**Hand-over after the visit to the pump maker**

They load pump housings into leak-test rigs by hand and can't find people for it. They want a seven-axis collaborative robot arm that works beside the fitters without a fence. The rigs have corner posts, so the elbow must be able to swing aside while the tool stands still. Other rig users have asked for the same, and we plan 300 arms a year.

What it must do:
- Carry 10 kg, gripper included, centred at the tool flange, with a reach of 1400 mm from shoulder axis to wrist centre. It may have to hold that load at full reach for hours, and must not drop it when the power fails.
- Turn at 150°/s or more at every joint, and at least 300° each way at base and tool.
- Return to a point within ±0.2 mm.
- Weigh no more than 40 kg without its stand; two people lift it in.
- Work at 5 to 40 °C in dust and splashing water, IP54, with no cables outside the arm.
- Meet ISO 10218-1 and ISO/TS 15066.
- Let a fitter change one joint's drive with hand tools.

What it must fit:
- Floor side: our 160 mm square base face, four M12 on a 122 mm square, two 6 mm pins at (−54, 71) and (71, −54) from its centre. It comes on a short stand that puts this face 100 mm above the customer's frame. The frame builder grips the stand with nuts for 10 mm slots.
- Tool side: the circle and recess of ISO 9409-1-50-4-M6, plus our grippers' two 6 mm pins, 47 mm apart. Three M8 connectors, two of them giving 24 V, 0.8 A in all, and a hand-guiding button.
- Our cabinet: 48 V DC, 1200 W at most, CAN bus and two stop lines.

We are a robot builder with a machine shop and bench assembly. At this number we can't pay for permanent steel moulds, and fitters build each arm by hand.

---

**1. The shoulder sets the scale**

With the arm straight out, the load hangs 1400 + 108 mm from the shoulder axis: 98.1 N × 1.51 m = 148 N m. The arm's own weight about doubles that. I estimate 294 N m in the worst pose, to be confirmed by weighing the links. This must be held for hours, so it counts against the motor's lasting torque, not its peak.

**2. Offset joints, so that the arm folds**

The axes alternate: base turn, shoulder, upper-arm roll, elbow, forearm roll, wrist bend, tool roll. The third axis lets the elbow swing while the tool stands still.

A forked elbow on the arm's centreline would stop the fold early. I set the forearm 86.5 mm to the side instead. That alone isn't enough, since the two tubes' radii add up to 59.5 + 47.5 = 107 mm. So the elbow axis also stands 50 mm out from both tubes. Folded by 180°, the tube axes are √(100² + 86.5²) = 132 mm apart, which leaves 25 mm between them. That spares a finger but not a hand, so the controller limits the elbow's closing force to the 140 N that ISO/TS 15066 allows on a hand. Nothing can be caught nearer the axis than the housing's radius of 61 mm, so the elbow stops and backs off at 140 × 0.061 = 8.5 N m over what load and motion ask. The shoulder follows the same scheme with 105 and 62 mm. It closes to 30 mm at the base barrel, but to 8 at the foot's corners: the tube's axis passes 162.5 mm from the base axis, the corners reach out 97.4 and the tube's waist 57.5. That catches a finger too. The wrist closes to 32, so both have the same limit, at 10.8 and 5.6 N m. Whether the drives can tell so little from friction, and stop in time, is to be tested.

**3. Three sizes of drive, each a closed cartridge**

One size for all seven joints would be simplest to stock. But the large size has 3.4 kg of gear, motor, main bearing and brake, against 1.6 kg in the medium and 0.5 kg in the small. Large drives everywhere would add 12.3 kg and break the 40 kg limit. So J1 and J2 are large, J3 and J4 medium, J5 to J7 small.

Each cartridge is built and run on the bench, then screwed to a web in its link, so a fitter can change one without opening a gear.

**4. The motor sits inside the gear**

Behind the gear, the large motor would need 42 mm of length of its own, measured over its coils. I put it inside the cup of a strain-wave gear. The price is a long cup made to order, and a motor housing with a wall of only 1.4 mm, standing 0.6 mm inside the cup.

The large motor has a 61 mm bore and a 36 mm stack. At its rated 3.25 N m the air-gap shear is 3.25 / (π/2 × 0.0605² × 0.036) = 15.7 kPa, just under the 16 kPa or so that a shut, uncooled motor bears for long. Holding 294 N m takes 13.4 kPa.

The cup stands still and the ring gear drives, so the reduction is ratio + 1.

**5. Torque, axis by axis**

Rated torque is motor × (ratio + 1) × 0.75, rounded down: 340, 150 and 28 N m by size. Peaks are 520, 240 and 70 N m.

- J1: no weight to hold on a level base; its 520 N m peak is for acceleration. Its bearing carries the arm's tipping moment.
- J2: 294 N m held, 340 available. Fast moves ask about 400 (estimate), against 520.
- J3: 98.1 N × 0.86 m = 84 N m from the load, about 120 with the arm's weight; 150 available.
- J4: 98.1 N × 0.802 m = 79 N m, about 118 in all; 150 available.
- J5: load 156 mm off its axis, 15 N m, about 19 in all; 28 rated, of which the 16 kPa limit allows about 23 for hours.
- J6: 98.1 N × 0.108 m = 11 N m, about 12 in all; 28 available.
- J7: nothing from a centred load; its 28 N m is for off-centre grippers.

The gears stand repeated peaks of 625, 310 and 70 N m. The small one has no margin over its motor, so the drive's current limit protects it.

Crossed-roller bearings carry the links: 100 × 125 × 13 mm in the large size, a pair of 80 × 96 × 8 in the medium, 50 × 66 × 8 in the small. The large cartridge's twelve M6 screws hold 12 × 12 kN × 0.15 × 44 mm = 950 N m by friction, so those faces stay dry and free of grease.

**6. Brakes and encoders at every joint**

Spring-applied brakes close without current. At J2, 3.2 N m × 141 = 451 N m holds the 294. One encoder reads the motor and an absolute one the output. The output's 20 bits are 6 µrad, or 0.01 mm at 1.5 m. Motor current and the two angles together show a contact.

**7. Cast corners, turned tubes**

The shoulder, elbow and wrist housings are hollow bends. Milled from solid, the lower shoulder would start as a block of about 20 kg. Sand casting in A356 needs only patterns and core boxes, which suits 300 a year. It asks for 1.3° of draft, 2 mm of stock on machined faces, and walls of 4.5 to 5 mm in the shoulder and elbow housings, but 8 mm in the upper shoulder, the most stressed.

The straight parts are turned from 6061-T6. The upper arm tube is 397.5 mm long with a 4 mm wall at its waist. At 520 N m it sees 520 000 / 37 400 mm³ = 14 MPa there.

**8. Keeping water out**

Five turning seams have radial lip seals on the output disc's rim. The shoulder and elbow seams have axial ones. Caps, covers and tool flange sit on O-rings. Rubber bands cover the radial screws.

**9. Wiring through the middle**

Each joint has a hollow shaft that turns at up to about 4500 rpm. A plastic sleeve, fixed to the slow output, keeps the wires off it; its bore is 18, 13 or 9 mm. The harness runs in sections from one drive board to the next, with loops behind the sleeves and slack in the tubes for twist. The 48 V cores step down from 4 to 1.5 to 0.5 mm², with a fuse at each step.

**10. Both ends and the stand**

The foot flows from the 160 mm square to a round barrel; power and signal sockets sit on a plate at its back. The tool head carries the three connectors and the button, and the flange behind the tool holds a board that makes 24 V. The stand is an 80 mm length of slotted profile under a 20 mm plate.

**Making**
- Sand cast A356, machined, painted: foot, two shoulder, two elbow and two wrist housings.
- Turned and milled 6061-T6: barrels, tubes, caps, tool head and flange, and the cartridges' aluminium parts.
- 42CrMo4: rotor shafts and ring nuts. Acetal: cable sleeves. FR4: circuit boards. Acrylic: marker dots on the caps.
- Laser-cut 5052 sheet: base cover, socket plate, cap bridges.
- Extruded 6063: column. Milled 6061 plate: stand plate. Cut from EPDM tube: bands.
- Bought: gear sets, frameless motors, bearings, brakes, encoders, seals, connectors, button, screws, safety scanner.

**Assembly**
1. Build rotor, motor and output shell; join them in the joint housing with the gear; close with the output disc.
2. Add brake, encoders and carrier from behind.
3. Screw each cartridge into its link and fit its drive board.
4. Build from the foot outward, threading each harness section plug first. Slip each rubber band over its barrel, tube or wrist housing before the next link closes the way.
5. Fit tool head and flange, run the joints, zero the encoders.
6. Close caps, then roll the bands over their screws.

For service, bands are rolled aside, caps come off and the link beyond the joint is unscrewed. To reach the cartridge's screws, the foot must also come off the stand at J1, and the barrel off its tube at J3 and J5. The cartridge then comes out of its web. Between the links, only the tubes' root joints are bonded, and they can stay together.

**Check against the brief**
- 10 kg at 1400 mm, held for hours: met by calculation in the drives, and by estimate in the upper shoulder casting; a heat run and a fatigue test of the castings are to be done.
- No drop on power failure: met for a load at rest, 451 N m against 294 at J2; 206 against about 120 at J3 and J4; 35 against about 19 at J5. How far a fully loaded arm runs on from full speed is to be tested.
- 150°/s: met by the drives, 170 at J1 and J2, 225 at the others, but not shown for lifting the full load at full reach. That takes 294 × 2.62 / 0.75 = 1030 W at the motor shaft, and with the losses about all of the cabinet's 1200. Those losses are still to be measured; if they pass 170 W, J2's drive must waste less or the cabinet give more. The 400 N m of a fast start would take 1400 W at that speed. So the controller keeps the whole arm within 1200 W: it eases off the acceleration there and slows combined moves.
- 300° each way at base and tool: met, 360°. There are no hard stops; the controller counts turns. Harness life is to be tested.
- ±0.2 mm: to be tested.
- 40 kg: met, 36 kg.
- 5 to 40 °C and IP54: to be tested.
- No cables outside the arm: met; only the two cabinet leads leave, at the foot.
- ISO 10218-1 and ISO/TS 15066: not met at full speed, and below it to be tested, contact forces first. At full reach 150°/s is 2.62 × 1.51 = 4 m/s, and a blow to the chest allows only 280 N / √(25 000 N/m × 16.5 kg) = 0.436, where half the arm's 36 kg and the load meet a body of 40 kg. So each arm comes with a safety scanner for the rig, and the controller slows the tool to 0.43 m/s before anyone comes within its reach, at the cost of cycle time. How far out the scanner must look depends on the stopping time, still to be measured, and the cabinet needs a safe input for it, still to be settled.
- Drive change with hand tools: met by layout; the time is to be tried.
- Base, tool and cabinet interfaces: met, but for the scanner's safe input at the cabinet, still to be settled; the tool board gives 0.8 A at 24 V to two of the connectors, and the third takes inputs only.
- Stand: 100 mm, met; the grip of the frame's slot nuts is to be tested.
- Weak spot: the upper shoulder casting. With a 5 mm wall it would see an estimated 57 MPa of the 60 or so that it bears for good in the T6 temper, which the parts list must still call for, and if it cracks, the arm falls beside the fitters. So its wall is 8 mm. That lifts the section modulus of the 119 mm neck from 49.0 to 72.6 cm³ and brings the stress down to 57 × 49.0 / 72.6 = 38 MPa, a factor of just over 1.5, for about 0.4 kg. This counts on the peak lying in the wall and not in the web or the spigot, which are no thicker for it, so the casting gets strain gauges first.

The model that follows leaves out the scanner and the castings' T6 temper. The scanner's field and safe input, the trial of the force limits and the strain gauges on the casting hold up the release.

design.py (build123d, millimetres) builds the pieces and their assembly, and ends with product, the parts list, where each made piece names the folder of its shop programs. Part 1 of 3:

FILE: design.py
"""Seven-axis collaborative arm: 10 kg at 1400 mm, with three sizes of joint cartridge."""

import math
from bisect import bisect
from dataclasses import dataclass
from functools import cache
from itertools import accumulate

from build123d import *


# ---------------------------------------------------------------- Axes
SHOULDER_HEIGHT, SHOULDER_OUT, SHOULDER_SIDE = 357.2, 62, 105
UPPER_ARM, ELBOW_OUT, ELBOW_SIDE = 722.5, 50, 86.5
FOREARM, WRIST_SIDE, TOOL_FACE = 677.5, 112, 108
ANGLES = (90, 61.5, -64.5, 130, -99, -53.5, 43)  # J1 to J7, from the arm standing straight up
LIMITS = ((-360, 360), (-70, 180), (-360, 360), (-70, 180), (-360, 360), (-360, 360), (-360, 360))
FOOT_TURN = -90  # the plugs point to the back

# ---------------------------------------------------------------- Fits, threads, seals
PLAY, SLIP = 0.04, 0.08  # come off each pilot, and off each spigot or disc that goes into a link
TIGHT, BEARING_PLAY = 0.01, 0.03  # rotor bearings: on the journals (k5), and in the housings
LEAD = 0.5  # lead-in chamfer
EASE = 0.3  # edge break
SEAM = 0.5  # between links that turn on each other
BAND, BAND_GRIP = 1.5, 1  # thickness of the bands over the radial screws; how much smaller their bore is than its seat
SUNK = {3: 0.15, 4: 0.3, 5: 0.3, 8: 0.3}  # countersunk heads lie this far under the surface
DRAFT, STOCK = 1.3, 2  # castings: degrees, and machining stock a side
POINT, JIG_POINT = 140, 118  # drill points: on the machines, and in a jig
PITCH = {2: 0.4, 3: 0.5, 4: 0.7, 5: 0.8, 6: 1, 8: 1.25, 12: 1.75}
CLEARANCE = {2: 2.2, 3: 3.4, 4: 4.5, 5: 5.5, 6: 6.6, 8: 9, 12: 13}
HEAD = {2: 3.8, 3: 5.5, 4: 7, 5: 8.5, 6: 10, 8: 13, 12: 18}
COUNTERBORE = {3: 6, 4: 8, 5: 9.5, 6: 11}
SOCKET = {2: 1.5, 3: 2.5, 4: 3, 5: 4, 6: 5, 8: 6, 12: 10}
SEAM_SEAL, LIP_GRIP = (2.5, 3.5), 0.15  # width and depth of the seat for a turning seam's lip seal; how far lips and jackets stand over size
CAP_CORD, CAP_GROOVE = 1.5, (2, 1.15)  # static O-rings: cord; width and depth of its groove
PIN_IN = 4  # a tube's clocking pin stands this far inside the end of the spigot
DOWEL_ROOM = 0.5  # a dowel that only clocks a joint has this much room each way along its slot
POST_FLATS, POST_STUD = 5.5, 5  # M3 standoffs
PCB, DRIVE_PCB = 1.6, 2  # the drive boards are thicker, since their plugs stand far from the standoffs

# ---------------------------------------------------------------- Joint cartridges
# A cartridge's axis is Z: its mounting face is z = 0, its output faces +Z, and brake and board lie behind the mounting face.
PILOT_LENGTH, BOSS_LENGTH, BOSS_SEAT, GEAR_SEAT, CUP_WALL = 5, 7, 1.5, 2, 0.5
SHIM = 0.1  # diamond friction shim under the flexspline's boss: friction 0.4
POLE_GAP, POLE_THICK, READ_HEAD, HEAD_PLATE, HEAD_NOTCH = 0.5, 1.5, 6, (7, 2), 8  # the slot for the read head's plate: width, depth
SEAL_ZONE, RELIEF, BOARD_POST = 7, 2.5, 10
COLLAR_GAP, SPANNER_NOTCHES = 0.5, 6  # the bearing flange's collar stays clear of the housing
BRAKE_SEAT, BRAKE_FLAT, BRAKE_PLATE = 1, 0.5, 1.5  # depth of its recesses and of the flat that drives its hub; its end plate
BRAKE_FACE = BRAKE_SEAT - PILOT_LENGTH
CARRIER, ENCODER_GAP, READ_BOARD = 5, 0.5, 2  # the motor encoder: thickness of its carrier, air gap, thickness of its read board
SPRING_ROOM, WAVE_SPRING = 1, (1.9, 1.3, 3)  # in front of the front rotor bearing; free height, height as drawn, waves
SLEEVE_STEP, SLEEVE_GRIP, SLEEVE_FLARE, SLEEVE_MOUTH = 0.3, 0.08, 0.8, 0.8
LEADS_ANGLE, HARNESS_ANGLE, DOWEL_ANGLE = 90, 270, 180
BOSS_ANGLES = [LEADS_ANGLE + 36 * k for k in range(10) if k % 5]  # of ten places, the motor leads and a dowel take two
BRAKE_ANGLES, READ_ANGLES, POST_ANGLES, CAP_POST_ANGLES = (36, 144, 216, 324), (272, 296), (0, 60, 180, 240), (0, 180)
NOTCH = (13, 7)  # in a drive board's rim, for leads and harness: width, depth
SOCKET_IN = 6.5  # a drive board's sockets stand this far inside its rim, at these angles:
SOCKETS = {"branch out": 14, "brake": 37, "thermistor": 60, "motor": 130, "bus out": 178, "motor encoder": 208, "output encoder": 237, "power in": 298, "bus in": 324, "power out": 351}
CONTACT = 3  # a lead runs on through its plug, and ends in the socket this far over the board
SIGNAL_PLUG, SIGNAL_LEAD, BUS_LEAD = 7.3, 1.6, 2.8  # height of a mated JST GH plug; diameters of a sensor's or brake's lead and of the five bus wires


@dataclass(frozen=True)
class Screws:
    m: int
    length: int
    count: int
    circle: float = 0
    start: float = 0


@dataclass(frozen=True)
class Size:
    name: str
    outer: float  # diameter of housing and output disc
    wall: float  # end wall
    web: float  # the link's wall that it is screwed to
    pilot: float
    mount: Screws
    mount_dowel: tuple  # diameter, length
    bearing: tuple  # crossed roller: bore, outside, width
    rows: int  # how many of them stand side by side
    pitch: float  # of ring nut and bearing flange
    nut: tuple  # outside, length, diameter of its notches
    flange: tuple  # thread, its length, length of the collar, diameter of its notches
    seal: tuple  # bore, outside, width
    shell: tuple  # bore, neck behind its flange, thickness of that flange
    pole: tuple  # the output encoder's ring: bore, outside
    gear: tuple  # ratio, outside, width
    gear_limits: tuple  # N m: mean load, repeated peak
    gear_screws: Screws
    gear_bore: float  # depth of their counterbores
    cup: float  # flexspline
    boss: tuple  # outside, bore
    boss_screws: Screws
    boss_dowel: tuple
    dowel_circle: float  # keeps that dowel's hole clear of the rear bearing's seat
    stator: tuple  # outside, bore, stack, end winding
    coils: int  # one on each tooth; the more there are, the lower their ends
    rotor: tuple | None  # where the magnets sit on a wheel: thickness of its rim with them, of its web and of its hub
    motor_base: float
    ball: tuple  # rotor bearings: name, bore, outside, width
    spring: tuple  # wave spring: bore, thickness
    key: tuple  # width, length, depth in the shaft
    clip: tuple  # DIN 471 in front of the wave generator: groove, thickness, width
    rear_clip: tuple  # and behind the rear bearing
    sleeve: tuple  # outside, bore: it passes the harness's plugs
    brake: tuple  # outside, length
    brake_screws: Screws
    post_circle: float
    board: float
    disc: float  # thickness
    hub: tuple  # the disc's pilot: diameter, height
    skirt: float  # how far the next link reaches over the disc
    radial: Screws
    pin: tuple  # clocks that link: diameter, length
    output: Screws | None
    leads: tuple  # for the motor leads: hole, width of the slot behind it, notch in the link's web
    wires: tuple  # diameters of a motor core and of a 48 V core
    plugs: tuple  # heights of the mated motor and 48 V connectors
    motor: tuple  # W, rated and peak N m, peak A
    holding: float  # the brake, N m: one and a half times what the loaded arm puts on the rotor, and under the gear's repeated peak when it slips
    torque: tuple  # rated and peak at the output, N m: the motor's through the gear, at 75 %
    speed: float
    grams: tuple  # flexspline, ring gear, wave generator, stator, rotor, main bearing, brake

    def __post_init__(self):
        shell_z = self.wall + POLE_GAP + POLE_THICK
        race_z = shell_z + self.nut[1]
        flange_z = race_z + self.rows * self.bearing[2]
        base_z = self.wall - BOSS_SEAT + BOSS_LENGTH
        stack_z = base_z + self.motor_base + 1 + self.stator[3]
        gear_z = stack_z + self.stator[2] + self.stator[3] - 1.5
        disc_z, brake_z = gear_z + self.gear[2], BRAKE_FACE - self.brake[1]
        self.__dict__.update(
            shell_z=shell_z, race_z=race_z, flange_z=flange_z, housing_end=flange_z + self.flange[1], flange_end=flange_z + self.flange[1] + COLLAR_GAP + self.flange[2],
            seat_z=self.wall - BOSS_SEAT - SHIM, base_z=base_z, motor_z=base_z + self.motor_base, stack_z=stack_z, gear_z=gear_z, wave_z=gear_z + 2, wave_end=disc_z - 2, disc_z=disc_z,
            front=disc_z + self.disc, mouth=disc_z + self.disc - self.skirt - SEAM, brake_z=brake_z, carrier_z=brake_z - CARRIER, board_z=brake_z - CARRIER - BOARD_POST,
            rollers=(self.bearing[0] + self.bearing[1]) / 2, head_circle=sum(self.pole) / 2, shaft=self.ball[1], slot_z=self.wall - 3.5,
            boss_screw_z=base_z + self.motor_base - 0.3 - self.boss_screws.length, spring_floor=disc_z + 1 + self.ball[3] + SPRING_ROOM)


LARGE = Size(
    "Large", outer=135, wall=10, web=8, pilot=76, mount=Screws(6, 16, 12, 88, 15), mount_dowel=(5, 14),
    bearing=(100, 125, 13), rows=1, pitch=1.5, nut=(114, 7, 6), flange=(130, 11, 4, 6), seal=(106, 118, 5), shell=(92, 103, 10), pole=(95, 107),
    gear=(140, 122, 20), gear_limits=(385, 625), gear_screws=Screws(5, 35, 12, 110), gear_bore=7, cup=90, boss=(68, 34), boss_screws=Screws(6, 22, 8, 56), boss_dowel=(5, 16), dowel_circle=56,
    stator=(85, 61, 36, 3), coils=24, rotor=(6, 6, 2.5), motor_base=10, ball=("6805", 25, 37, 7), spring=(30, 0.5), key=(3, 12, 1.8), clip=(25.6, 1.2, 3.1), rear_clip=(23.9, 1.2, 3), sleeve=(20, 18),
    brake=(72, 19), brake_screws=Screws(3, 30, 4, 65), post_circle=58, board=96, disc=14, hub=(40, 3), skirt=18, radial=Screws(5, 12, 12, start=15), pin=(4, 8), output=Screws(6, 20, 12, 98, 15),
    leads=(8.5, 10, 12), wires=(3.2, 4.2), plugs=(8, 28), motor=(1350, 3.25, 5, 38), holding=3.2, torque=(340, 520), speed=170, grams=(250, 765, 410, 725, 390, 480, 400))
MEDIUM = Size(
    "Medium", outer=105, wall=8, web=6, pilot=60, mount=Screws(4, 12, 12, 68, 15), mount_dowel=(4, 10),
    bearing=(80, 96, 8), rows=2, pitch=1, nut=(89, 6, 5), flange=(100, 9, 4, 4), seal=(86, 94, 4), shell=(72, 80, 8), pole=(75, 85),
    gear=(120, 95, 15), gear_limits=(200, 310), gear_screws=Screws(4, 30, 16, 85), gear_bore=5, cup=70, boss=(53, 29), boss_screws=Screws(5, 20, 8, 43), boss_dowel=(4, 14), dowel_circle=43,
    stator=(65, 47, 31, 2.5), coils=24, rotor=(4.5, 5, 2), motor_base=9, ball=("6804", 20, 32, 7), spring=(26, 0.4), key=(3, 8, 1.8), clip=(21, 1.2, 2.8), rear_clip=(19, 1.2, 2.6), sleeve=(15, 13),
    brake=(56, 15), brake_screws=Screws(3, 25, 4, 50), post_circle=35, board=74, disc=12, hub=(30, 3), skirt=15, radial=Screws(5, 12, 8, start=11.25), pin=(4, 8), output=Screws(5, 16, 8, 78, 33.75),
    leads=(6.5, 8, 10), wires=(2.5, 2.8), plugs=(8, 19), motor=(800, 1.7, 2.7, 23), holding=1.7, torque=(150, 240), speed=225, grams=(140, 335, 185, 360, 195, 110, 190))
SMALL = Size(
    "Small", outer=71, wall=6, web=5, pilot=44, mount=Screws(3, 10, 8, 52, 22.5), mount_dowel=(3, 8),
    bearing=(50, 66, 8), rows=1, pitch=1, nut=(59, 5, 4), flange=(68, 8, 4, 4), seal=(54, 61, 4), shell=(45.5, 50, 6), pole=(47.5, 56.5),
    gear=(100, 60, 12), gear_limits=(50, 70), gear_screws=Screws(3, 22, 8, 54), gear_bore=5, cup=43.5, boss=(35, 22), boss_screws=Screws(3, 20, 8, 29), boss_dowel=(2, 12), dowel_circle=30,
    stator=(38, 24, 22, 3), coils=12, rotor=None, motor_base=8.5, ball=("6802", 15, 24, 5), spring=(19, 0.25), key=(2, 6, 1.2), clip=(16.2, 1, 2.3), rear_clip=(14.3, 1, 2.2), sleeve=(11, 9),
    brake=(40, 12), brake_screws=Screws(3, 22, 4, 34), post_circle=30, board=62, disc=10, hub=(0, 0), skirt=9, radial=Screws(3, 8, 8, start=22.5), pin=(3, 6), output=None,
    leads=(3.5, 4, 8), wires=(1.2, 1.6), plugs=(18, 16), motor=(150, 0.38, 0.95, 7), holding=0.35, torque=(28, 70), speed=225, grams=(50, 110, 50, 120, 20, 80, 80))


# ---------------------------------------------------------------- Swept housings
# The drum's axis is Z, with the cap at -Z and the mouth at +Z; the neck lies in the plane z = 0 and points to -Y.
@dataclass(frozen=True)
class Cap:
    d: float
    crown: float  # its apex, from the plane of the neck
    radius: float  # of its dome
    floor: float  # its flat inside
    dot: float
    screws: float  # distance between the two
    turn: float
    post: int  # length of the standoffs that it is screwed to
    screw: int
    rim: float = 2.2  # thickness of its edge; the large caps are let in further, since the cast skin falls away beside their seats

    def height(self, d):
        return -self.crown + self.radius - math.sqrt(self.radius ** 2 - d * d / 4)


@dataclass(frozen=True)
class Swept:
    size: Size  # of the joint on the drum's axis
    drum: float
    mouth: tuple  # outside diameter, z
    seat: float  # z of the web's face
    holds: bool  # it holds that joint; otherwise it is bolted to its output
    neck: tuple  # diameter, x, distance
    skirt: Size | None  # the joint whose disc the neck fits over
    spigot: tuple | None  # or its spigot: outside, bore, length
    screws: Screws
    wall: float
    cap: Cap
    turn: float  # where the neck has merged into the drum
    rows: tuple  # a row is one section: its ends on the outer and inner flank (x, y, x, y), its depth to cap and mouth, and how full each side is


CAP_LAND, CAP_LIP, DOT_THICK, DOT_PROUD = 3, 4, 1, 0.3
CAP_REBATE = (1.8, 1.2)  # a cap's O-ring is squeezed along the axis only, so the cap lifts off once its screws are out: width, depth
BASE_D, ARM_D, FOREARM_D, WRIST_D = 146, 119, 95, 80
SHOULDER_NECK, ELBOW_NECK = 129, 105.5
ARM_SCREWS, FOREARM_SCREWS, WRIST_SCREWS = Screws(5, 10, 8, start=22.5), Screws(4, 10, 8, start=22.5), Screws(3, 8, 8, start=22.5)
ARM_SPIGOT, FOREARM_SPIGOT, WRIST_SPIGOT = (108, 96, 30), (85, 73, 24), (71, 60, 15.5)

LOWER_SHOULDER = Swept(
    LARGE, drum=155, mouth=(149, 46.5), seat=15, holds=True, neck=(BASE_D, SHOULDER_OUT, SHOULDER_NECK), skirt=LARGE, spigot=None, screws=LARGE.radial, wall=5,
    cap=Cap(106, 81, 155, -70, dot=25, screws=LARGE.post_circle, turn=0, post=45, screw=10), turn=40,
    rows=((132, -114, -10.5, -117, 72, 70, 2.05, 2.05), (119, -97, -9.5, -107, 69.5, 59, 2.4, 2.3), (103, -75, -9.5, -96, 66, 44, 3.4, 3.4),
          (90, -45, -12.5, -84.5, 63, 34, 5.5, 7), (83, -10, -21, -75.5, 61, 32, 8, 12), (75, 24, -38, -67.5, 60, 32, 11, 16)))
UPPER_SHOULDER = Swept(
    LARGE, drum=155, mouth=(149, SHOULDER_SIDE - LOWER_SHOULDER.mouth[1] - SEAM), seat=SHOULDER_SIDE - LOWER_SHOULDER.seat - LARGE.front, holds=False,
    neck=(ARM_D, SHOULDER_OUT, SHOULDER_NECK), skirt=None, spigot=ARM_SPIGOT, screws=ARM_SCREWS, wall=8,
    cap=Cap(138, 61, 183, -49, dot=30, screws=46, turn=45, post=30, screw=12, rim=3.5), turn=30,
    rows=((120, -115, 3, -118, 59, 59, 2.05, 2.05), (113, -100, 3.5, -108, 56, 56.5, 2.3, 2.3), (102, -81, 2.5, -97, 52, 53, 3.2, 3.2),
          (90, -53, -3, -87, 48.5, 51, 5.5, 6), (83.5, -22, -17, -77.5, 47.5, 50.5, 9, 12), (77, 10, -42, -65, 47.5, 50.5, 13, 18)))
UPPER_ELBOW = Swept(
    MEDIUM, drum=122, mouth=(117, 40), seat=16, holds=True, neck=(ARM_D, -ELBOW_OUT, ELBOW_NECK), skirt=MEDIUM, spigot=None, screws=MEDIUM.radial, wall=4.5,
    cap=Cap(82, 58, 170, -50, dot=22, screws=MEDIUM.post_circle, turn=-50, post=30, screw=10), turn=150,
    rows=((-107.5, -94, 9, -96, 58.5, 57, 2.05, 2.05), (-100, -81, 8, -87, 56, 48, 2.4, 2.3), (-88, -64, 7, -77, 52, 37, 3.4, 3.4),
          (-77, -39, 9, -67, 49, 30, 5.5, 6.5), (-69, -12, 18, -59, 47.5, 29, 8, 11), (-62, 12, 35.5, -50, 47, 29, 10, 14)))
LOWER_ELBOW = Swept(
    MEDIUM, drum=122, mouth=(117, ELBOW_SIDE - UPPER_ELBOW.mouth[1] - SEAM), seat=ELBOW_SIDE - UPPER_ELBOW.seat - MEDIUM.front, holds=False,
    neck=(FOREARM_D, -ELBOW_OUT, ELBOW_NECK), skirt=None, spigot=FOREARM_SPIGOT, screws=FOREARM_SCREWS, wall=4.5,
    cap=Cap(113, 48.5, 150, -38.5, dot=30, screws=46, turn=75, post=18, screw=10, rim=3.5), turn=150,
    rows=((-96.5, -95, -2.5, -96.5, 47, 47, 2.05, 2.05), (-91, -84, -2.5, -88, 45, 45.5, 2.3, 2.3), (-81, -70, -2, -79, 42, 43, 3.2, 3.2),
          (-71, -49, 3, -69, 39.5, 42, 5.5, 6), (-65.5, -22, 15, -61, 38.5, 41.5, 9, 11), (-61, 7, 34.5, -50.5, 38.5, 41.5, 14, 16)))

# ---------------------------------------------------------------- Foot and stand
FOOT_W, FOOT_R, FOOT_H, FOOT_ROOM, FOOT_FLANGE, FOOT_PILOT = 160, 38, 117, 135, 8, 110
FOOT_ROWS = ((0, 0), (9, 0.025), (18, 0.06), (33, 0.18), (48, 0.36), (63, 0.57), (78, 0.76), (93, 0.89), (105, 0.96), (FOOT_H, 1))  # height, share of the way from square to round
BOLT_SQUARE, BOLT_SEAT, BASE_DOWELS = 122, 15, ((-54, 71), (71, -54))
SCALLOP_AT, SCALLOP_R, BOLT_PAD = 77, 34, 65
FOOT_SCREWS = Screws(6, 16, 8, 122, 22.5)
EARTH_SCREW = Screws(4, 6, 1, FOOT_SCREWS.circle, 135)
FOOT_DOWEL = Screws(6, 16, 1, FOOT_SCREWS.circle, 45)  # carries the base dowels' zero on to J1
COVER_D, COVER_T, COVER_SCREWS = 154, 3, Screws(3, 8, 4, 145)
COVER_SEAL, SOCKET_SEAL = 136, 22  # bores of the O-rings under cover and socket plate
BASE_BOARD, BASE_BOARD_HOLES = (70, 56), (60, 46)
BASE_SOCKETS = {"power in": (-24, -10), "bus in": (-24, 11), "power out": (24, -10), "bus out": (24, 11)}
PLATE_SIZE, PLATE_R, PLATE_AT, PLATE_TILT, PLATE_HOLES, SOCKET_SPACING = (33, 75, 4), 5, (-74.8, 0, 61), 4.5, (25, 66), 29
SOCKET_THREAD, PLUG_THREAD = (20, 1.5), (21, 1)
STAND_T, COLUMN_FLATS, COLUMN_SLOT, COLUMN_SCREWS = 20, 138, (10, 20, 5, 12), Screws(8, 35, 4, 96, 45)  # slot: mouth, width, lip, depth
COLUMN_H = 80

# ---------------------------------------------------------------- Barrels and tubes
STEP_R = 12  # the soft steps between collar and waist
BASE_WAIST, ARM_WAIST, FOREARM_WAIST, WRIST_WAIST = 143, 115, 92, 77
ARM_BAND, FOREARM_BAND, WRIST_BAND = 38, 29, 25
ARM_BARREL_END, WRIST_BARREL_END = -5.5, -2.5  # where the tubes end, from the cartridge's mounting face
ARM_BORE, FOREARM_BORE, FOREARM_TAPER_END = 107, (84, 70), 350
ARM_TUBE = UPPER_ARM - SHOULDER_NECK - ELBOW_NECK - MEDIUM.front + ARM_BARREL_END

# ---------------------------------------------------------------- Wrist and tool head
WRIST_MOUTH, WRIST_SEAM, WRIST_CROWN, WRIST_CAP_FLOOR, WRIST_POST = 51, -44, -95, -88, 40
WRIST_NECK = WRIST_SIDE - WRIST_MOUTH - SEAM - SMALL.skirt
WRIST_SEAT = WRIST_MOUTH + SEAM + SMALL.skirt - SMALL.front
WRIST_CAP_SPIGOT, WRIST_ROOM, WRIST_NECK_ROOM = (73, 66, 7), 70, 61
FOREARM_TUBE = FOREARM - ELBOW_NECK - WRIST_NECK - SMALL.front + WRIST_BARREL_END
BRIDGE = (39, 9, 6)
HEAD_END, HEAD_BORE, PORT_Z, PORT_ANGLES, BUTTON_ANGLE, BUTTON_SEAT = 91, 58, 71.5, (90, 112.5, 135), 292.5, (19, 1.5)
PORT_SEAT = (13, 0.6)  # spot face for each connector's seal
FLANGE_RIM, FLANGE_BOSS, FLANGE_SEAT, FLANGE_SCREWS, FLANGE_NOTCH = 101.5, 63, 96.5, Screws(6, 16, 4, 70, 67.5), 12
FLANGE_SPIGOT, FLANGE_DOWEL = 5.5, Screws(4, 10, 1, FLANGE_SCREWS.circle, 22.5)
TOOL_CIRCLE, TOOL_RECESS, TOOL_DOWELS = 50, (31.5, 6), 47
FLANGE_MARK = (3, 1.5, 79)  # notches that mark the tool's X and Y axes: diameter, depth, circle
TOOL_ANGLES = (0, 45, 135, 180, 225, 315)
FLANGE_POCKET, TOOL_BOARD, TOOL_POSTS = (50, 94), 48, Screws(3, 6, 3, 38, 22.5)
TOOL_SOCKETS = {"power in": (-4.5, 0), "bus in": (6, 0), "port 1": (-8, 15), "port 2": (5, 17.5), "port 3": (1, 8.5), "button": (-10, -14)}


# ================================================================ Sketches and hole patterns
def half_section(points):
    """A face in the XZ plane through (diameter, z) points. A third number breaks that corner: a chamfer if positive, a radius if negative.
    A lone number between two points joins them by an arc of that radius."""
    corners = [(Vector(p[0] / 2, p[1]), p[2] if len(p) > 2 else 0, points[k - 1]) for k, p in enumerate(points) if isinstance(p, tuple)]
    edges, stops = [], []
    for k, (here, size, _) in enumerate(corners):
        back, on = (corners[k - 1][0] - here).normalized(), (corners[(k + 1) % len(corners)][0] - here).normalized()
        half = math.radians(back.get_angle(on)) / 2
        leg = size if size >= 0 else -size / math.tan(half)
        stops.append((here + back * leg, here + on * leg, here + (back + on).normalized() * -size * (1 / math.sin(half) - 1) if size < 0 else None))
    for k, (start, end, bulge) in enumerate(stops):
        last, radius = stops[k - 1][1], corners[k][2]
        if not isinstance(radius, tuple):
            chord = start - last
            sag = radius - math.copysign(math.sqrt(radius ** 2 - chord.length ** 2 / 4), radius)
            edges.append(Edge.make_three_point_arc(last, (last + start) / 2 + Vector(chord.Y, -chord.X).normalized() * sag, start))
        elif (start - last).length > 1e-6:
            edges.append(Edge.make_line(last, start))
        if corners[k][1]:
            edges.append(Edge.make_three_point_arc(start, bulge, end) if bulge else Edge.make_line(start, end))
    return Plane.XZ * Face(Wire(edges))


def ring_section(bore, outside, z0, z1, edge=0):
    return half_section([(bore, z0, edge * bool(bore)), (outside, z0, edge), (outside, z1, edge), (bore, z1, edge * bool(bore))])


def groove(d, z, width, depth):
    """Four points of a groove in the diameter d, in rising z; a negative depth cuts outward."""
    return [(d, z - width / 2), (d - 2 * depth, z - width / 2), (d - 2 * depth, z + width / 2), (d, z + width / 2)]


def step(d0, z0, d1, z1):
    return [(d0, z0, -STEP_R), (d1, z1, -STEP_R)]


def spun(section, place=Location()):
    return Solid.revolve(section, 360, Axis.Z).moved(place)


BACK = Rot(0, 180, 0)  # faces -Z


def at_angles(circle, angles, z, facing=Location()):
    return [Rot(0, 0, a) * Pos(circle / 2, 0, z) * facing for a in angles]


def on_circle(screws, z, facing=Location()):
    return at_angles(screws.circle, [screws.start + 360 * k / screws.count for k in range(screws.count)], z, facing)


def round_about(screws, d, z):
    """Places that face outward from the diameter d."""
    return at_angles(d, [screws.start + 360 * k / screws.count for k in range(screws.count)], z, Rot(0, 90, 0))


def on_grid(size, z, facing=Location()):
    return [Pos(i * size[0] / 2, j * size[1] / 2, z) * facing for i, j in ((1, 1), (-1, 1), (-1, -1), (1, -1))]


@dataclass
class Holes:
    """Like holes; each place has its +Z out of the face."""
    places: list
    d: float
    depth: float
    blind: bool = False
    pitch: float = 0  # tapped
    ream: bool = False
    counterbore: tuple = ()  # diameter, depth
    countersink: float = 0
    notch: bool = False  # it breaks out at an edge, and is plunged with an end mill
    point: float = POINT

    @property
    def drill(self):
        return self.d - self.pitch if self.pitch else self.d - 0.2 * self.ream

    @property
    def drilled(self):
        return self.depth + (2.5 * self.pitch + 0.8 * self.ream) * self.blind

    def section(self):
        mouth = [(self.d, 0.5)]
        if self.counterbore:
            mouth = [(self.counterbore[0], 2), (self.counterbore[0], -self.counterbore[1]), (self.d, -self.counterbore[1])]
        if self.countersink:
            mouth = [(self.countersink + 1, 0.5), (self.d, (self.d - self.countersink) / 2)]
        floor = [(self.drill, -self.depth), (self.drill, -self.drilled)] if self.drilled > self.depth else []
        point = self.drill / 2 / math.tan(math.radians(self.point / 2)) * (self.blind and not self.notch)
        return half_section([(0, mouth[0][1]), *mouth, (self.d, -self.depth), *floor, (0, -self.drilled - point)])


def tapped(places, m, depth, blind=False, pitch=0):
    return Holes(places, m, depth, blind, pitch or PITCH[m])


def cleared(places, m, depth, counterbore=0):
    return Holes(places, CLEARANCE[m], depth, counterbore=(COUNTERBORE[m], counterbore) if counterbore else ())


def countersunk(places, m, depth):
    return Holes(places, CLEARANCE[m], depth, countersink=2.24 * m + 2 * SUNK[m])


def reamed(places, d, depth, blind=False, point=POINT):
    return Holes(places, d, depth, blind, ream=True, point=point)


@dataclass
class DowelSlot:
    """Drilled as for reaming, then milled out along the X of its place, which points to the fit that centres the joint."""
    place: Location
    dowel: float
    depth: float

    def hole(self):
        return Holes([self.place], self.dowel - 0.2, self.depth, blind=True)

    def sketch(self):
        with BuildSketch(Plane(self.place)) as slot:
            SlotCenterToCenter(2 * DOWEL_ROOM, self.dowel + PLAY)
        return slot.sketch


def notches(places, d, depth, blind=False):
    return Holes(places, d, depth, blind, notch=True)


def pin_slot(place, pin, depth, wall):
    """An open slot for a clocking pin. place: on the end of a skirt or spigot, in the middle of its wall, with X outward and Z out of the end."""
    return Solid.make_box(wall + 2, pin[0] + PLAY, depth + 1).moved(place * Pos(-wall / 2 - 1, -(pin[0] + PLAY) / 2, -depth))


def drill(patterns):
    """Cuts the holes from the part being built."""
    add([spun(holes.section(), place) for holes in patterns for place in holes.places], mode=Mode.SUBTRACT)


def turned(section, holes=()):
    with BuildPart() as piece:
        revolve(section, axis=Axis.Z)
        if holes:
            drill(holes)
    return piece.part


# ================================================================ Joint cartridge: made pieces
def joint_housing_section(s):
    thread, end, shoulder, bore = s.flange[0], s.housing_end, s.rollers + 2.5, s.shaft + 3
    return half_section([
        (bore, BRAKE_FACE, EASE), (s.brake[0], BRAKE_FACE), (s.brake[0], -PILOT_LENGTH, EASE), (s.pilot - PLAY, -PILOT_LENGTH, LEAD), (s.pilot - PLAY, 0), (s.outer, 0, 1), (s.outer, end, EASE),
        (thread, end), (thread, s.flange_z + RELIEF - 0.5), (thread + 0.2, s.flange_z + RELIEF - 0.5), (thread + 0.2, s.flange_z - 0.5),  # thread and relief for the flange
        (s.bearing[1], s.flange_z - 0.5, EASE), (s.bearing[1], s.race_z), (shoulder, s.race_z, EASE), (shoulder, s.wall, -1),
        (s.boss[0], s.wall, EASE), (s.boss[0], s.seat_z), (bore, s.seat_z, EASE)])


def on_boss(s, angles, z, facing=Location()):
    return at_angles(s.boss_screws.circle, angles, z, facing)


def boss_dowel_place(s, z, facing=Location()):
    return at_angles(s.dowel_circle, [HARNESS_ANGLE], z, facing)


def joint_housing_holes(s):
    middle, brake = s.seat_z - BRAKE_FACE, s.brake_screws
    return [
        tapped(on_circle(s.mount, 0, BACK), s.mount.m, s.wall),
        reamed(at_angles(s.mount.circle, [DOWEL_ANGLE], 0, BACK), s.mount_dowel[0], s.wall),
        Holes(at_angles(s.head_circle, [HARNESS_ANGLE], 0, BACK), READ_HEAD, s.wall),
        cleared(on_boss(s, BOSS_ANGLES, BRAKE_FACE, BACK), s.boss_screws.m, middle, s.boss_screw_z - BRAKE_FACE),
        reamed(boss_dowel_place(s, BRAKE_FACE, BACK), s.boss_dowel[0], middle),
        tapped(at_angles(brake.circle, BRAKE_ANGLES, BRAKE_FACE, BACK), brake.m, brake.length - s.brake[1] - CARRIER + 1, blind=True),
        Holes(on_boss(s, [LEADS_ANGLE], BRAKE_FACE, BACK), s.leads[0], middle)]


def housing_slots(s):
    """In the housing's back, as angle, radii of both ends, width and z of the floor: the motor leads' way out past the brake, and the read head's seat."""
    return ((LEADS_ANGLE, s.boss_screws.circle / 2, s.pilot / 2 + 2, s.leads[1], s.slot_z),
            (HARNESS_ANGLE, s.pilot / 2 + 4, s.head_circle / 2 + 4, *HEAD_PLATE))


def make_joint_housing(s):
    with BuildPart() as housing:
        revolve(joint_housing_section(s), axis=Axis.Z)
        for angle, inner, outer, width, floor in housing_slots(s):
            with BuildSketch(Plane.XY.offset(floor)):
                with PolarLocations((inner + outer) / 2, 1, angle):
                    SlotCenterToCenter(outer - inner, width)
            extrude(amount=-floor - PILOT_LENGTH, mode=Mode.SUBTRACT)
        drill(joint_housing_holes(s))
    return housing.part


def flange_relief(s):
    """The thread's run-out under the collar: z, width, depth."""
    return s.housing_end + COLLAR_GAP - RELIEF / 2, RELIEF, 0.75 * s.pitch


def bearing_flange_section(s):
    """Screws into the housing, clamps the main bearing's outer ring and carries the lip seal. Its notched collar stands outside the output shell's rim."""
    collar, end, lip = s.housing_end + COLLAR_GAP, s.flange_end, s.rollers + 1.5
    return half_section([
        (lip, s.flange_z), (s.flange[0], s.flange_z, 0.7 * s.pitch), *groove(s.flange[0], *flange_relief(s))[:3], (s.outer, collar), (s.outer, end, LEAD),
        (s.seal[1], end, EASE), (s.seal[1], end - s.seal[2]), (lip, end - s.seal[2])])


def bearing_flange_holes(s):
    return [notches(on_circle(Screws(0, 0, SPANNER_NOTCHES, s.outer + 1.5), s.flange_end), s.flange[3], s.flange[2])]


def make_bearing_flange(s):
    with BuildPart() as flange:
        revolve(bearing_flange_section(s), axis=Axis.Z)
        drill(bearing_flange_holes(s))
    return flange.part


def ring_nut_section(s):
    """Its face is set back where the outer ring passes."""
    return half_section([(s.bearing[0], s.shell_z + EASE), (s.nut[0], s.shell_z + EASE, EASE), (s.nut[0], s.race_z - 1), (s.rollers - 1, s.race_z), (s.bearing[0], s.race_z)])


def ring_nut_holes(s):
    return [notches(on_circle(Screws(0, 0, SPANNER_NOTCHES, s.nut[0]), s.shell_z + EASE, BACK), s.nut[2], s.nut[1] - 2.5, blind=True)]


def make_ring_nut(s):
    with BuildPart() as nut:
        revolve(ring_nut_section(s), axis=Axis.Z)
        drill(ring_nut_holes(s))
    return nut.part


def shell_neck(s):
    """The groove into which the gear screws' holes run out: z, width, depth."""
    return s.gear_z - s.shell[2] - 1.5, 3, (s.seal[0] - s.shell[1]) / 2


def output_shell_section(s):
    (bore, _, thick), rim, spigot, start = s.shell, s.gear[1] + 5, s.pole[0] - PLAY, s.shell_z - POLE_THICK + 0.2
    return half_section([
        (bore, start), (spigot, start, EASE), (spigot, s.shell_z),  # centres the pole ring; turned in one chucking with the journal
        (s.bearing[0], s.shell_z, 0.6 * s.pitch), (s.bearing[0], s.flange_z), (s.seal[0], s.flange_z, LEAD), *groove(s.seal[0], *shell_neck(s))[:3],
        (rim, s.gear_z - thick, LEAD), (rim, s.gear_z + GEAR_SEAT, EASE), (s.gear[1], s.gear_z + GEAR_SEAT, EASE), (s.gear[1], s.gear_z), (bore, s.gear_z, LEAD)])


def output_shell_holes(s):
    return [tapped(on_circle(s.gear_screws, s.gear_z), s.gear_screws.m, s.shell[2])]


def make_output_shell(s):
    with BuildPart() as shell:
        revolve(output_shell_section(s), axis=Axis.Z)
        drill(output_shell_holes(s))
    return shell.part


def output_disc_section(s):
    bore = s.ball[2] + BEARING_PLAY
    d, rear, hole = s.outer - SLIP, s.front - s.skirt - SEAL_ZONE, s.sleeve[0] - 2 * SLEEVE_STEP
    face = [(s.hub[0] - PLAY, s.front), (s.hub[0] - PLAY, s.front + s.hub[1], LEAD)] if s.hub[1] else []
    return half_section([
        (s.gear[1], rear, LEAD), (d, rear, LEAD), (d, s.front, LEAD), *face, (hole, s.front + s.hub[1], SLEEVE_FLARE),
        (hole, s.spring_floor), (bore, s.spring_floor), (bore, s.disc_z, LEAD), (s.gear[1], s.disc_z)])


def pin_angle(s):
    """The disc's clocking pin stands midway between two radial screws."""
    return s.radial.start - 180 / s.radial.count


def disc_pin(s):
    return at_angles(s.outer, [pin_angle(s)], s.front - s.skirt / 2, Rot(0, 90, 0))


def skirt_slot(s, outside):
    """The slot for that pin in a skirt whose shoulder is z = 0: place, pin, depth, wall."""
    return at_angles((s.outer + outside) / 2, [pin_angle(s)], -s.skirt, BACK)[0], s.pin, (s.skirt + s.pin[0]) / 2 + 0.5, (outside - s.outer) / 2


def output_disc_holes(s):
    holes = [cleared(on_circle(s.gear_screws, s.front), s.gear_screws.m, s.disc, s.gear_bore),
             tapped(round_about(s.radial, s.outer, s.front - s.skirt / 2), s.radial.m, 1.5 * s.radial.m + 2, blind=True),
             reamed(disc_pin(s), s.pin[0], s.pin[1] / 2 + 0.5, blind=True, point=JIG_POINT)]
    if s.output:
        holes += [tapped(on_circle(s.output, s.front), s.output.m, s.disc), reamed(output_dowel(s), s.mount_dowel[0], s.mount_dowel[1] / 2, blind=True)]
    return holes


def output_dowel(s):
    return at_angles(s.output.circle - 22, [0], s.front)


def make_output_disc(s):
    with BuildPart() as disc:
        revolve(output_disc_section(s), axis=Axis.Z)
        drill(output_disc_holes(s))
    return disc.part


def motor_housing_section(s):
    """The rear bearing goes in from behind, and is shut in between its shoulder and the flexspline's boss."""
    seat, shoulder, race_end = s.ball[2] + BEARING_PLAY, s.boss[1], s.base_z + s.ball[3] + 0.05
    d, stator, end = s.cup - 2 * CUP_WALL - 1.2, s.stator[0], s.stack_z + s.stator[2]
    return half_section([
        (s.boss[0], s.base_z - BOSS_SEAT, EASE), (d, s.base_z - BOSS_SEAT, LEAD), (d, end, EASE), (stator, end, EASE), (stator, s.stack_z), (stator - 2, s.stack_z),
        (stator - 2, s.motor_z), (shoulder, s.motor_z, EASE), (shoulder, race_end), (seat, race_end), (seat, s.base_z, EASE), (s.boss[0], s.base_z)])


def boss_holes(s, z, facing, depth):
    """For the motor leads, and for the dowel, which only clocks the stack and has play here."""
    return [Holes(boss_dowel_place(s, z, facing), s.boss_dowel[0] + 0.2, depth), Holes(on_boss(s, [LEADS_ANGLE], z, facing), s.leads[0], depth)]


def motor_housing_holes(s):
    return [tapped(on_boss(s, BOSS_ANGLES, s.base_z, BACK), s.boss_screws.m, s.motor_base), *boss_holes(s, s.base_z, BACK, s.motor_base)]


def make_motor_housing(s):
    with BuildPart() as housing:
        revolve(motor_housing_section(s), axis=Axis.Z)
        drill(motor_housing_holes(s))
    return housing.part


def clip_grooves(s):
    """Behind the rear bearing and in front of the wave generator: diameter, z, width, depth."""
    return [(d, z + way * (thick / 2 + 0.05), thick + 0.1, (d - root) / 2) for d, z, way, (root, thick, _) in ((s.shaft + TIGHT, s.base_z, -1, s.rear_clip), (s.shaft + 2, s.wave_end, 1, s.clip))]


def rotor_shaft_section(s):
    d, width, bore = s.shaft, s.ball[3], s.sleeve[0] + 0.8
    nose, (rear_groove, front_groove) = s.disc_z + 1, clip_grooves(s)
    return half_section([
        (bore, s.carrier_z), (d - 0.5, s.carrier_z, EASE), (d - 0.5, s.base_z - 5), (d + TIGHT, s.base_z - 4), *groove(*rear_groove), (d + TIGHT, s.base_z + width),  # brake and encoder seat, rear journal
        (d + 2, s.base_z + width), (d + 2, s.stack_z - 2), (d + 7, s.stack_z - 2, EASE), (d + 7, s.stack_z), (d + 5, s.stack_z),  # collar behind the magnets
        (d + 5, s.wave_z, LEAD), (d + 2, s.wave_z), *groove(*front_groove), (d + 2, nose, EASE), (d + TIGHT, nose), (d + TIGHT, nose + width, EASE), (bore, nose + width)])


def key_plane(s):
    """The floor of the keyway."""
    return Plane((s.shaft / 2 + 1 - s.key[2], 0, (s.wave_z + s.wave_end) / 2), x_dir=(0, 0, 1), z_dir=(1, 0, 0))


def flat_plane(s):
    """The flat for brake hub and encoder ring, from its inner end, against which they stop."""
    return Plane(((s.shaft - 0.5) / 2 - BRAKE_FLAT, 0, BRAKE_FACE - BRAKE_PLATE), x_dir=(0, 0, -1), z_dir=(1, 0, 0))


def make_rotor_shaft(s):
    with BuildPart() as shaft:
        revolve(rotor_shaft_section(s), axis=Axis.Z)
        with BuildSketch(key_plane(s)):
            SlotOverall(s.key[1], s.key[0])
        extrude(amount=s.key[0], mode=Mode.SUBTRACT)
        with BuildSketch(flat_plane(s)):
            Rectangle(s.brake[1] + CARRIER, s.shaft, align=(Align.MIN, Align.CENTER))
        extrude(amount=1, mode=Mode.SUBTRACT)
    return shaft.part


def encoder_carrier_section(s):
    """Centres on the brake's back, and carries the motor encoder's read board and the drive board."""
    bore, outside, rim = s.shaft + 8, s.pilot - 1, s.brake_z + BRAKE_SEAT
    return half_section([(bore, s.carrier_z, EASE), (outside, s.carrier_z, LEAD), (outside, rim), (s.brake[0], rim, EASE), (s.brake[0], s.brake_z), (bore, s.brake_z)])


def read_screws(s, z):
    return at_angles(s.shaft + 15, READ_ANGLES, z, BACK)


def encoder_carrier_holes(s):
    return [cleared(at_angles(s.brake_screws.circle, BRAKE_ANGLES, s.carrier_z, BACK), s.brake_screws.m, CARRIER),
            tapped(at_angles(s.post_circle, POST_ANGLES, s.carrier_z, BACK), 3, CARRIER), tapped(read_screws(s, s.carrier_z), 2, CARRIER)]


def make_encoder_carrier(s):
    with BuildPart() as carrier:
        revolve(encoder_carrier_section(s), axis=Axis.Z)
        drill(encoder_carrier_holes(s))
    return carrier.part


def sleeve_span(s):
    return s.board_z - DRIVE_PCB - 1, s.front + s.hub[1]


def cable_sleeve_section(s, flared=True):
    (outside, bore), (start, end) = s.sleeve, sleeve_span(s)
    seat = outside - 2 * SLEEVE_STEP + SLEEVE_GRIP
    mouth = [(seat, end - SLEEVE_FLARE), (seat + 2 * SLEEVE_FLARE, end), (bore + 2 * SLEEVE_FLARE, end), (bore, end - SLEEVE_FLARE)] if flared else [(seat, end, 0.2), (bore, end)]
    return half_section([(bore, start, -SLEEVE_MOUTH), (outside, start), (outside, s.spring_floor), (seat, s.spring_floor), *mouth])


def make_cable_sleeve(s):
    """Pressed into the output disc up to its shoulder, then flared hot; its free end runs in the drive board, and is rounded for the wires."""
    with BuildPart() as sleeve:
        revolve(cable_sleeve_section(s), axis=Axis.Z)
    return sleeve.part


def board_holes(s):
    return [tuple(place.position)[:2] for place in at_angles(s.post_circle, [180 - a for a in POST_ANGLES], 0)]


def make_drive_board(s):
    with BuildPart() as board:
        with BuildSketch():
            Circle(s.board / 2)
            with PolarLocations(s.board / 2, 2, LEADS_ANGLE):
                RectangleRounded(2 * NOTCH[1], NOTCH[0], 2, mode=Mode.SUBTRACT)
            Circle(s.sleeve[0] / 2 + 0.3, mode=Mode.SUBTRACT)
            with Locations(*board_holes(s)):
                Circle(1.6, mode=Mode.SUBTRACT)
        extrude(amount=DRIVE_PCB)
    return board.part


# ================================================================ Joint cartridge: bought pieces
def make_main_inner_ring(s):
    return turned(ring_section(s.bearing[0], s.rollers - 0.4, 0, s.bearing[2], LEAD))


def make_main_outer_ring(s):
    return turned(ring_section(s.rollers + 0.4, s.bearing[1], 0, s.bearing[2], LEAD))


def make_ball_inner_ring(s):
    _, bore, outside, width = s.ball
    with BuildPart() as ring:
        revolve(ring_section(bore, bore + 0.32 * (outside - bore), 0, width, EASE), axis=Axis.Z)
        with Locations((0, 0, width / 2)):
            Torus((bore + outside) / 4, width / 4 + PLAY, mode=Mode.SUBTRACT)
    return ring.part


def make_ball_outer_ring(s):
    _, bore, outside, width = s.ball
    lip, land = (bore + share * (outside - bore) for share in (0.36, 0.72))
    with BuildPart() as ring:
        revolve(half_section([(lip, EASE), (land, EASE), (land, 0), (outside, 0, EASE), (outside, width, EASE), (land, width), (land, width - EASE), (lip, width - EASE)]), axis=Axis.Z)
        with Locations((0, 0, width / 2)):
            Torus((bore + outside) / 4, width / 4)
    return ring.part


def make_wave_spring(s):
    """Preloads the two rotor bearings and takes up the cartridge's length tolerance."""
    (bore, thick), (_, height, waves), outside = s.spring, WAVE_SPRING, s.ball[2] - 1
    middle, turns = s.spring_floor - SPRING_ROOM / 2, [k * math.tau / 24 for k in range(24)]
    wave = lambda d, z: Edge.make_spline([(d / 2 * math.cos(a), d / 2 * math.sin(a), z + (height - thick) / 2 * math.cos(waves * a)) for a in turns], periodic=True, parameters=list(range(25)))
    rims = [wave(d, middle + side * thick / 2) for d, side in ((outside, -1), (outside, 1), (bore, 1), (bore, -1))]
    return Part([Solid(Shell([Face.make_surface_from_curves(a, b) for a, b in zip(rims, rims[1:] + rims[:1])])).fix()])


def make_lead_bush(s):
    """Lines the motor leads' way through housing, flexspline and motor base, and keeps the grease from the brake."""
    return turned(ring_section(round(2.2 * s.wires[0], 1), s.leads[0] - 0.05, s.slot_z, s.motor_z))

def lip_seal_section(bore, outside, z, width):
    """Its open side is at z."""
    lip, jacket = bore - 2 * LIP_GRIP, outside + 0.2
    return half_section([(jacket, z, EASE), (jacket, z + width), (lip + 1.5, z + width), (lip, z + 1.2), (lip + 1, z + 0.6), (lip + 2.5, z + width - 1.2), (jacket - 2, z + width - 1.2), (jacket - 2, z)])


def make_lip_seal(s):
    return turned(lip_seal_section(*s.seal[:2], s.flange_end - s.seal[2], s.seal[2]))


def make_pole_ring(s):
    return turned(ring_section(*s.pole, s.shell_z - POLE_THICK, s.shell_z))


def make_read_head(s):
    """Its plate lies in the housing's slot, which sets the air gap and turns the sensor to the track."""
    angle, inner, outer, width, floor = housing_slots(s)[1]
    with BuildPart() as head:
        with BuildSketch(Plane.XY.offset(floor)):
            with PolarLocations((inner + outer) / 2, 1, angle):
                SlotCenterToCenter(outer - inner, width - 0.1)
        extrude(amount=-PCB)
        with BuildSketch(Plane.XY.offset(floor)):
            with PolarLocations(s.head_circle / 2, 1, angle):
                Circle((READ_HEAD - 0.1) / 2)
        extrude(amount=s.wall - floor)
    return head.part


def make_friction_shim(s):
    return turned(ring_section(s.boss[1], s.boss[0] - 0.4, s.seat_z, s.seat_z + SHIM),
                  [cleared(on_boss(s, BOSS_ANGLES, s.seat_z + SHIM), s.boss_screws.m, 1), *boss_holes(s, s.seat_z + SHIM, Location(), 1)])


def make_flexspline(s):
    z, bore = s.wall - BOSS_SEAT, s.cup - 2 * CUP_WALL
    web = z + BOSS_LENGTH / 2 - CUP_WALL / 2
    section = half_section([
        (s.boss[1], z), (s.boss[0] - PLAY, z, EASE), (s.boss[0] - PLAY, web), (s.cup, web, -1), (s.cup, s.gear_z + 1), (s.cup + 1, s.gear_z + 1), (s.cup + 1, s.disc_z - 1),
        (bore, s.disc_z - 1), (bore, web + CUP_WALL, -CUP_WALL), (s.boss[0] - PLAY, web + CUP_WALL), (s.boss[0] - PLAY, s.base_z, EASE), (s.boss[1], s.base_z)])
    return turned(section, [cleared(on_boss(s, BOSS_ANGLES, s.base_z), s.boss_screws.m, BOSS_LENGTH), *boss_holes(s, s.base_z, Location(), BOSS_LENGTH)])


def make_ring_gear(s):
    return turned(ring_section(s.cup + 1.2, s.gear[1] - PLAY, s.gear_z, s.disc_z, EASE), [cleared(on_circle(s.gear_screws, s.disc_z), s.gear_screws.m, s.gear[2])])


def make_wave_generator(s):
    d, race = s.cup - 2 * CUP_WALL - 0.2, 0.74 * s.cup
    with BuildPart() as cam:
        revolve(half_section([
            (s.shaft + 2, s.wave_z, EASE), (s.shaft + 9, s.wave_z), (s.shaft + 9, s.wave_z + 1.5), (race, s.wave_z + 1.5), (race, s.wave_z + 0.5), (d, s.wave_z + 0.5, LEAD),
            (d, s.wave_end - 0.5, LEAD), (race, s.wave_end - 0.5), (race, s.wave_end - 1.5), (s.shaft + 9, s.wave_end - 1.5), (s.shaft + 9, s.wave_end), (s.shaft + 2, s.wave_end, EASE)]), axis=Axis.Z)
        with BuildSketch(key_plane(s)):
            Rectangle(s.gear[2], s.key[0])
        extrude(amount=s.key[0] + 0.1, mode=Mode.SUBTRACT)
    return cam.part


def make_key(s):
    with BuildPart() as key:
        with BuildSketch(key_plane(s)):
            SlotOverall(s.key[1] - 0.1, s.key[0])
        extrude(amount=s.key[0])
    return key.part


def make_retaining_ring(bore, thick, width):
    with BuildPart() as ring:
        with BuildSketch():
            with Locations((width / 4, 0)):
                Circle(bore / 2 + 0.75 * width)
            with Locations((-bore / 2 - 1.4, 2.4), (-bore / 2 - 1.4, -2.4)):  # lugs for the pliers
                Circle(1.8)
                Circle(0.85, mode=Mode.SUBTRACT)
            Circle(bore / 2, mode=Mode.SUBTRACT)
            Rectangle(bore, 1.6, align=(Align.MAX, Align.CENTER), mode=Mode.SUBTRACT)
        extrude(amount=thick)
    return ring.part


def make_stator(s):
    outside, bore, stack, winding = s.stator
    with BuildPart() as stator:
        revolve(ring_section(bore, outside - 0.06, s.stack_z, s.stack_z + stack, EASE), axis=Axis.Z)
        with BuildSketch(Plane.XY.offset(s.stack_z - winding)):
            with PolarLocations((outside + bore - 1) / 4, s.coils):
                RectangleRounded((outside - bore) / 2 - 2.5, 3 * bore / s.coils, 1.5)  # tooth coils
        extrude(amount=stack + 2 * winding)
        if s.boss_screws.circle < bore:  # the leads start on a tongue that reaches in over their hole, behind the rotor
            with BuildSketch(Plane.XY.offset(s.stack_z - winding)):
                with PolarLocations(s.boss_screws.circle / 2 + 1, 1, LEADS_ANGLE):
                    RectangleRounded(s.leads[0] + 2, s.leads[0], 1.5)
            extrude(amount=winding - 1)
    return stator.part


def make_rotor(s):
    bore, outside, start, end = s.shaft + 5.05, s.stator[1] - 1, s.stack_z, s.stack_z + s.stator[2]
    with BuildPart() as rotor:
        revolve(ring_section(bore, outside, start, end, EASE), axis=Axis.Z)
        if s.rotor:
            rim, web, hub = s.rotor
            for z in (start - 1, (start + end + web) / 2):  # hollowed from both faces
                revolve(ring_section(s.shaft + 5 + 2 * hub, outside - 2 * rim, z, z + (end - start - web) / 2 + 1, -1), axis=Axis.Z, mode=Mode.SUBTRACT)
    return rotor.part


def make_brake_body(s):
    """Ring coil, springs, armature and end plate; its four screws pass outside the coil."""
    (outside, length), bore, room = s.brake, s.shaft + 4.5, s.brake_screws.circle - 5
    plate = BRAKE_FACE - BRAKE_PLATE
    return turned(half_section([(bore, s.brake_z), (outside - PLAY, s.brake_z, EASE), *groove(outside - PLAY, plate - 1.25, 2.5, 0.5), (outside - PLAY, BRAKE_FACE, EASE),
                                (bore, BRAKE_FACE), (bore, plate), (room, plate), (room, plate - 2.5), (bore, plate - 2.5)]),
                  [cleared(at_angles(s.brake_screws.circle, BRAKE_ANGLES, s.brake_z, BACK), s.brake_screws.m, length)])


def shaft_end(s):
    """The bore of what sits on the shaft's flat."""
    with BuildSketch(Plane.XY.offset(s.carrier_z)) as bore:
        Circle((s.shaft - 0.5 + PLAY) / 2)
        with Locations((flat_plane(s).origin.X + PLAY / 2, 0)):
            Rectangle(1, s.shaft, align=(Align.MIN, Align.CENTER), mode=Mode.SUBTRACT)
    return bore.sketch


def make_brake_disc(s):
    plate, disc, start = BRAKE_FACE - BRAKE_PLATE, s.brake_screws.circle - 6, s.brake_z - ENCODER_GAP
    with BuildPart() as hub:
        revolve(half_section([(0, start), (s.shaft + 3.5, start), (s.shaft + 3.5, plate - 2.3), (disc, plate - 2.3), (disc, plate - 0.2), (s.shaft + 3.5, plate - 0.2), (s.shaft + 3.5, plate), (0, plate)]), axis=Axis.Z)
        extrude(shaft_end(s), amount=s.brake[1] + CARRIER, mode=Mode.SUBTRACT)
    return hub.part


def set_screw_place(s):
    """The outer end of the M2 x 3 that holds the encoder ring."""
    return Pos(flat_plane(s).origin.X + 3, 0, s.brake_z - CARRIER / 2) * Rot(0, 90, 0)


def make_encoder_ring(s):
    with BuildPart() as ring:
        revolve(ring_section(0, s.shaft + 7, s.carrier_z + ENCODER_GAP, s.brake_z - ENCODER_GAP, EASE), axis=Axis.Z)
        extrude(shaft_end(s), amount=CARRIER, mode=Mode.SUBTRACT)
        drill([Holes([set_screw_place(s) * Pos(0, 0, 1)], 2, 4.5)])
    return ring.part


def make_read_board(s):
    with BuildPart() as board:
        with BuildSketch(Plane.XY.offset(s.carrier_z)):
            Circle(s.shaft / 2 + 11)
            Circle(s.shaft / 2 + 1, mode=Mode.SUBTRACT)
            Polygon((0, 0), *(Vector(s.outer, 0).rotate(Axis.Z, a) for a in (READ_ANGLES[0] - 12, READ_ANGLES[1] + 12)), align=None, mode=Mode.INTERSECT)
        extrude(amount=-READ_BOARD)
        drill([cleared(read_screws(s, s.carrier_z - READ_BOARD), 2, READ_BOARD + 1)])
    return board.part


# ================================================================ Standard parts
@cache
def make_cap_screw(m, length):
    with BuildPart() as screw:
        revolve(half_section([(0, -length), (m, -length, 0.1 * m), (m, 0), (HEAD[m], 0), (HEAD[m], m, 0.09 * m), (0, m)]), axis=Axis.Z)
        with BuildSketch(Plane.XY.offset(m)):
            RegularPolygon(SOCKET[m] / 2, 6, major_radius=False)
        extrude(amount=-0.55 * m, mode=Mode.SUBTRACT)
    return screw.part


@cache
def make_countersunk_screw(m, length):
    with BuildPart() as screw:
        revolve(half_section([(0, -length), (m, -length, 0.1 * m), (m, -0.62 * m), (2.24 * m, 0), (0, 0)]), axis=Axis.Z)
        with BuildSketch():
            RegularPolygon(0.32 * m, 6, major_radius=False)
        extrude(amount=-0.44 * m, mode=Mode.SUBTRACT)
    return screw.part


@cache
def make_set_screw(m, length):
    with BuildPart() as screw:
        revolve(ring_section(0, m, -length, 0, 0.1 * m), axis=Axis.Z)
        with BuildSketch():
            RegularPolygon(0.225 * m, 6, major_radius=False)
        extrude(amount=-0.5 * m, mode=Mode.SUBTRACT)
    return screw.part


@cache
def make_dowel(d, length):
    return turned(ring_section(0, d, 0, length, 0.1 * d))


@cache
def make_standoff(length):
    with BuildPart() as post:
        with BuildSketch():
            RegularPolygon(POST_FLATS / 2, 6, major_radius=False)
        extrude(amount=length)
        revolve(ring_section(0, 3, -POST_STUD, 0), axis=Axis.Z)
        revolve(ring_section(0, 3, length - min(length - 1, 8), length), axis=Axis.Z, mode=Mode.SUBTRACT)
    return post.part


def make_spacer(length):
    with BuildPart() as post:
        with BuildSketch():
            RegularPolygon(POST_FLATS / 2, 6, major_radius=False)
            Circle(1.5, mode=Mode.SUBTRACT)
        extrude(amount=length)
    return post.part


@cache
def make_o_ring(bore, cord):
    with BuildPart() as ring:
        Torus((bore + cord) / 2, cord / 2)
    return ring.part


# ================================================================ Swept housings and their caps
def even(rows, count):
    """Rows on curves that pass through the given ones and never overshoot them, closer together at the neck."""
    steps = [math.dist(a[:4], b[:4]) for a, b in zip(rows, rows[1:])]
    rates = [[(v - u) / h for u, v in zip(a, b)] for a, b, h in zip(rows, rows[1:], steps)]
    slopes = [rates[0], *([2 * p * q / (p + q) if p * q > 0 else 0 for p, q in zip(a, b)] for a, b in zip(rates, rates[1:])), rates[-1]]
    out = []
    for i in range(count):
        s, k = (i / (count - 1)) ** 1.25 * sum(steps), 0
        while k < len(steps) - 1 and s > steps[k]:
            s, k = s - steps[k], k + 1
        t, h = s / steps[k], steps[k]
        out.append([(1 + 2 * t) * (1 - t) ** 2 * a + t * (1 - t) ** 2 * h * p + t * t * (3 - 2 * t) * b + t * t * (t - 1) * h * q
                    for a, b, p, q in zip(rows[k], rows[k + 1], slopes[k], slopes[k + 1])])
    return out


def quarter(full, count=10):
    """Points on a quarter of a unit superellipse, closer together round its corner."""
    turns = [k * math.pi / 800 for k in range(401)]
    reach = [(math.cos(t) ** full + math.sin(t) ** full) ** (-1 / full) for t in turns[:-1]] + [1]
    fine = [(r * math.cos(t), r * math.sin(t)) for r, t in zip(reach, turns)]
    facing = [math.atan2(v ** (full - 1), abs(u) ** (full - 1)) for u, v in fine]
    run = [s + 0.4 * a for s, a in zip([0, *accumulate(map(math.dist, fine, fine[1:]))], facing)]
    spots = [(bisect(run, s := run[-1] * k / count) - 1, s) for k in range(1, count)]
    return [(1, 0), *([a + (b - a) * (s - run[i]) / (run[i + 1] - run[i]) for a, b in zip(fine[i], fine[i + 1])] for i, s in spots), (0, 1)]


@cache
def swept_body(h, wall=0):
    """The outside of a swept housing, or with wall its room: a loft from the neck to the drum's diameter, closed by half a turn of that section."""
    neck_d, neck_x, neck_y = h.neck
    side, r = math.copysign(1, neck_x), h.drum / 2
    rim = [(r * math.cos(a), r * math.sin(a)) for a in (math.radians(h.turn + k) for k in (-6 * side, 180 + 6 * side, 0, 180))]
    neck = [(neck_x + side * neck_d / 2, y, neck_x - side * neck_d / 2, y, neck_d / 2, neck_d / 2, 2, 2) for y in (-neck_y, 3 - neck_y)]
    rows = even([*neck, *h.rows, (*rim[0], *rim[1], *h.rows[-1][4:]), (*rim[2], *rim[3], *h.rows[-1][4:])], 24)
    sections = []
    for k, row in enumerate(rows):
        before, after, at_end = rows[max(k - 1, 0)], rows[min(k + 1, len(rows) - 1)], k in (0, len(rows) - 1)
        ends = Vector(*row[:2]), Vector(*row[2:4])
        middle, across = (ends[0] + ends[1]) / 2, (ends[0] - ends[1]).normalized()
        flanks = [Vector(*after[i:i + 2]) - Vector(*before[i:i + 2]) for i in (0, 2)]
        edges = []
        for flank, way in ((0, -1), (1, -1), (1, 1), (0, 1)):
            column = 4 + (way > 0)
            steep = 1 if at_end else 1 / flanks[flank].normalized().cross(across).length
            rise = 0 if at_end else (after[column] - before[column]) / ((flanks[0] + flanks[1]) / 2).cross(across).length
            half, depth, full = (ends[0] - middle).length - wall * steep, row[column] - wall * math.hypot(1, rise), row[column + 2]
            out, lean = across * (1 - 2 * flank), math.tan(math.radians(DRAFT)) * steep * min(full - 2, 1) * depth
            points = []
            for u, v in quarter(full):
                p = middle + out * u * (half - lean * v)
                dome = h.cap.crown - wall - p.length ** 2 / (2 * h.cap.radius) - depth if h.holds and way < 0 and k else -99
                points.append(p + Vector(0, 0, way * v * (depth + 1.5 * math.log1p(math.exp(dome / 1.5)))))
            edges.append(Edge.make_spline(points, parameters=list(range(len(points)))))
        sections.append(edges)
    last = Plane((0, 0, 0), z_dir=across.cross(Vector(0, 0, 1)))
    faces = [f for f in Solid.make_loft([Wire(edges) for edges in sections]).faces() if f.geom_type != GeomType.PLANE or abs(last.to_local_coords(f.center()).Z) > 0.1]
    return Solid(Shell([*faces, *(Face.revolve(e, 180, Axis((0, 0, 0), (0, 0, side))) for e in (sections[-1][0], sections[-1][3]))]))


def neck_place(x, distance):
    """The shoulder at a neck's end, with +Z into the housing."""
    return Plane((x, -distance, 0), x_dir=(1, 0, 0), z_dir=(0, 1, 0)).location
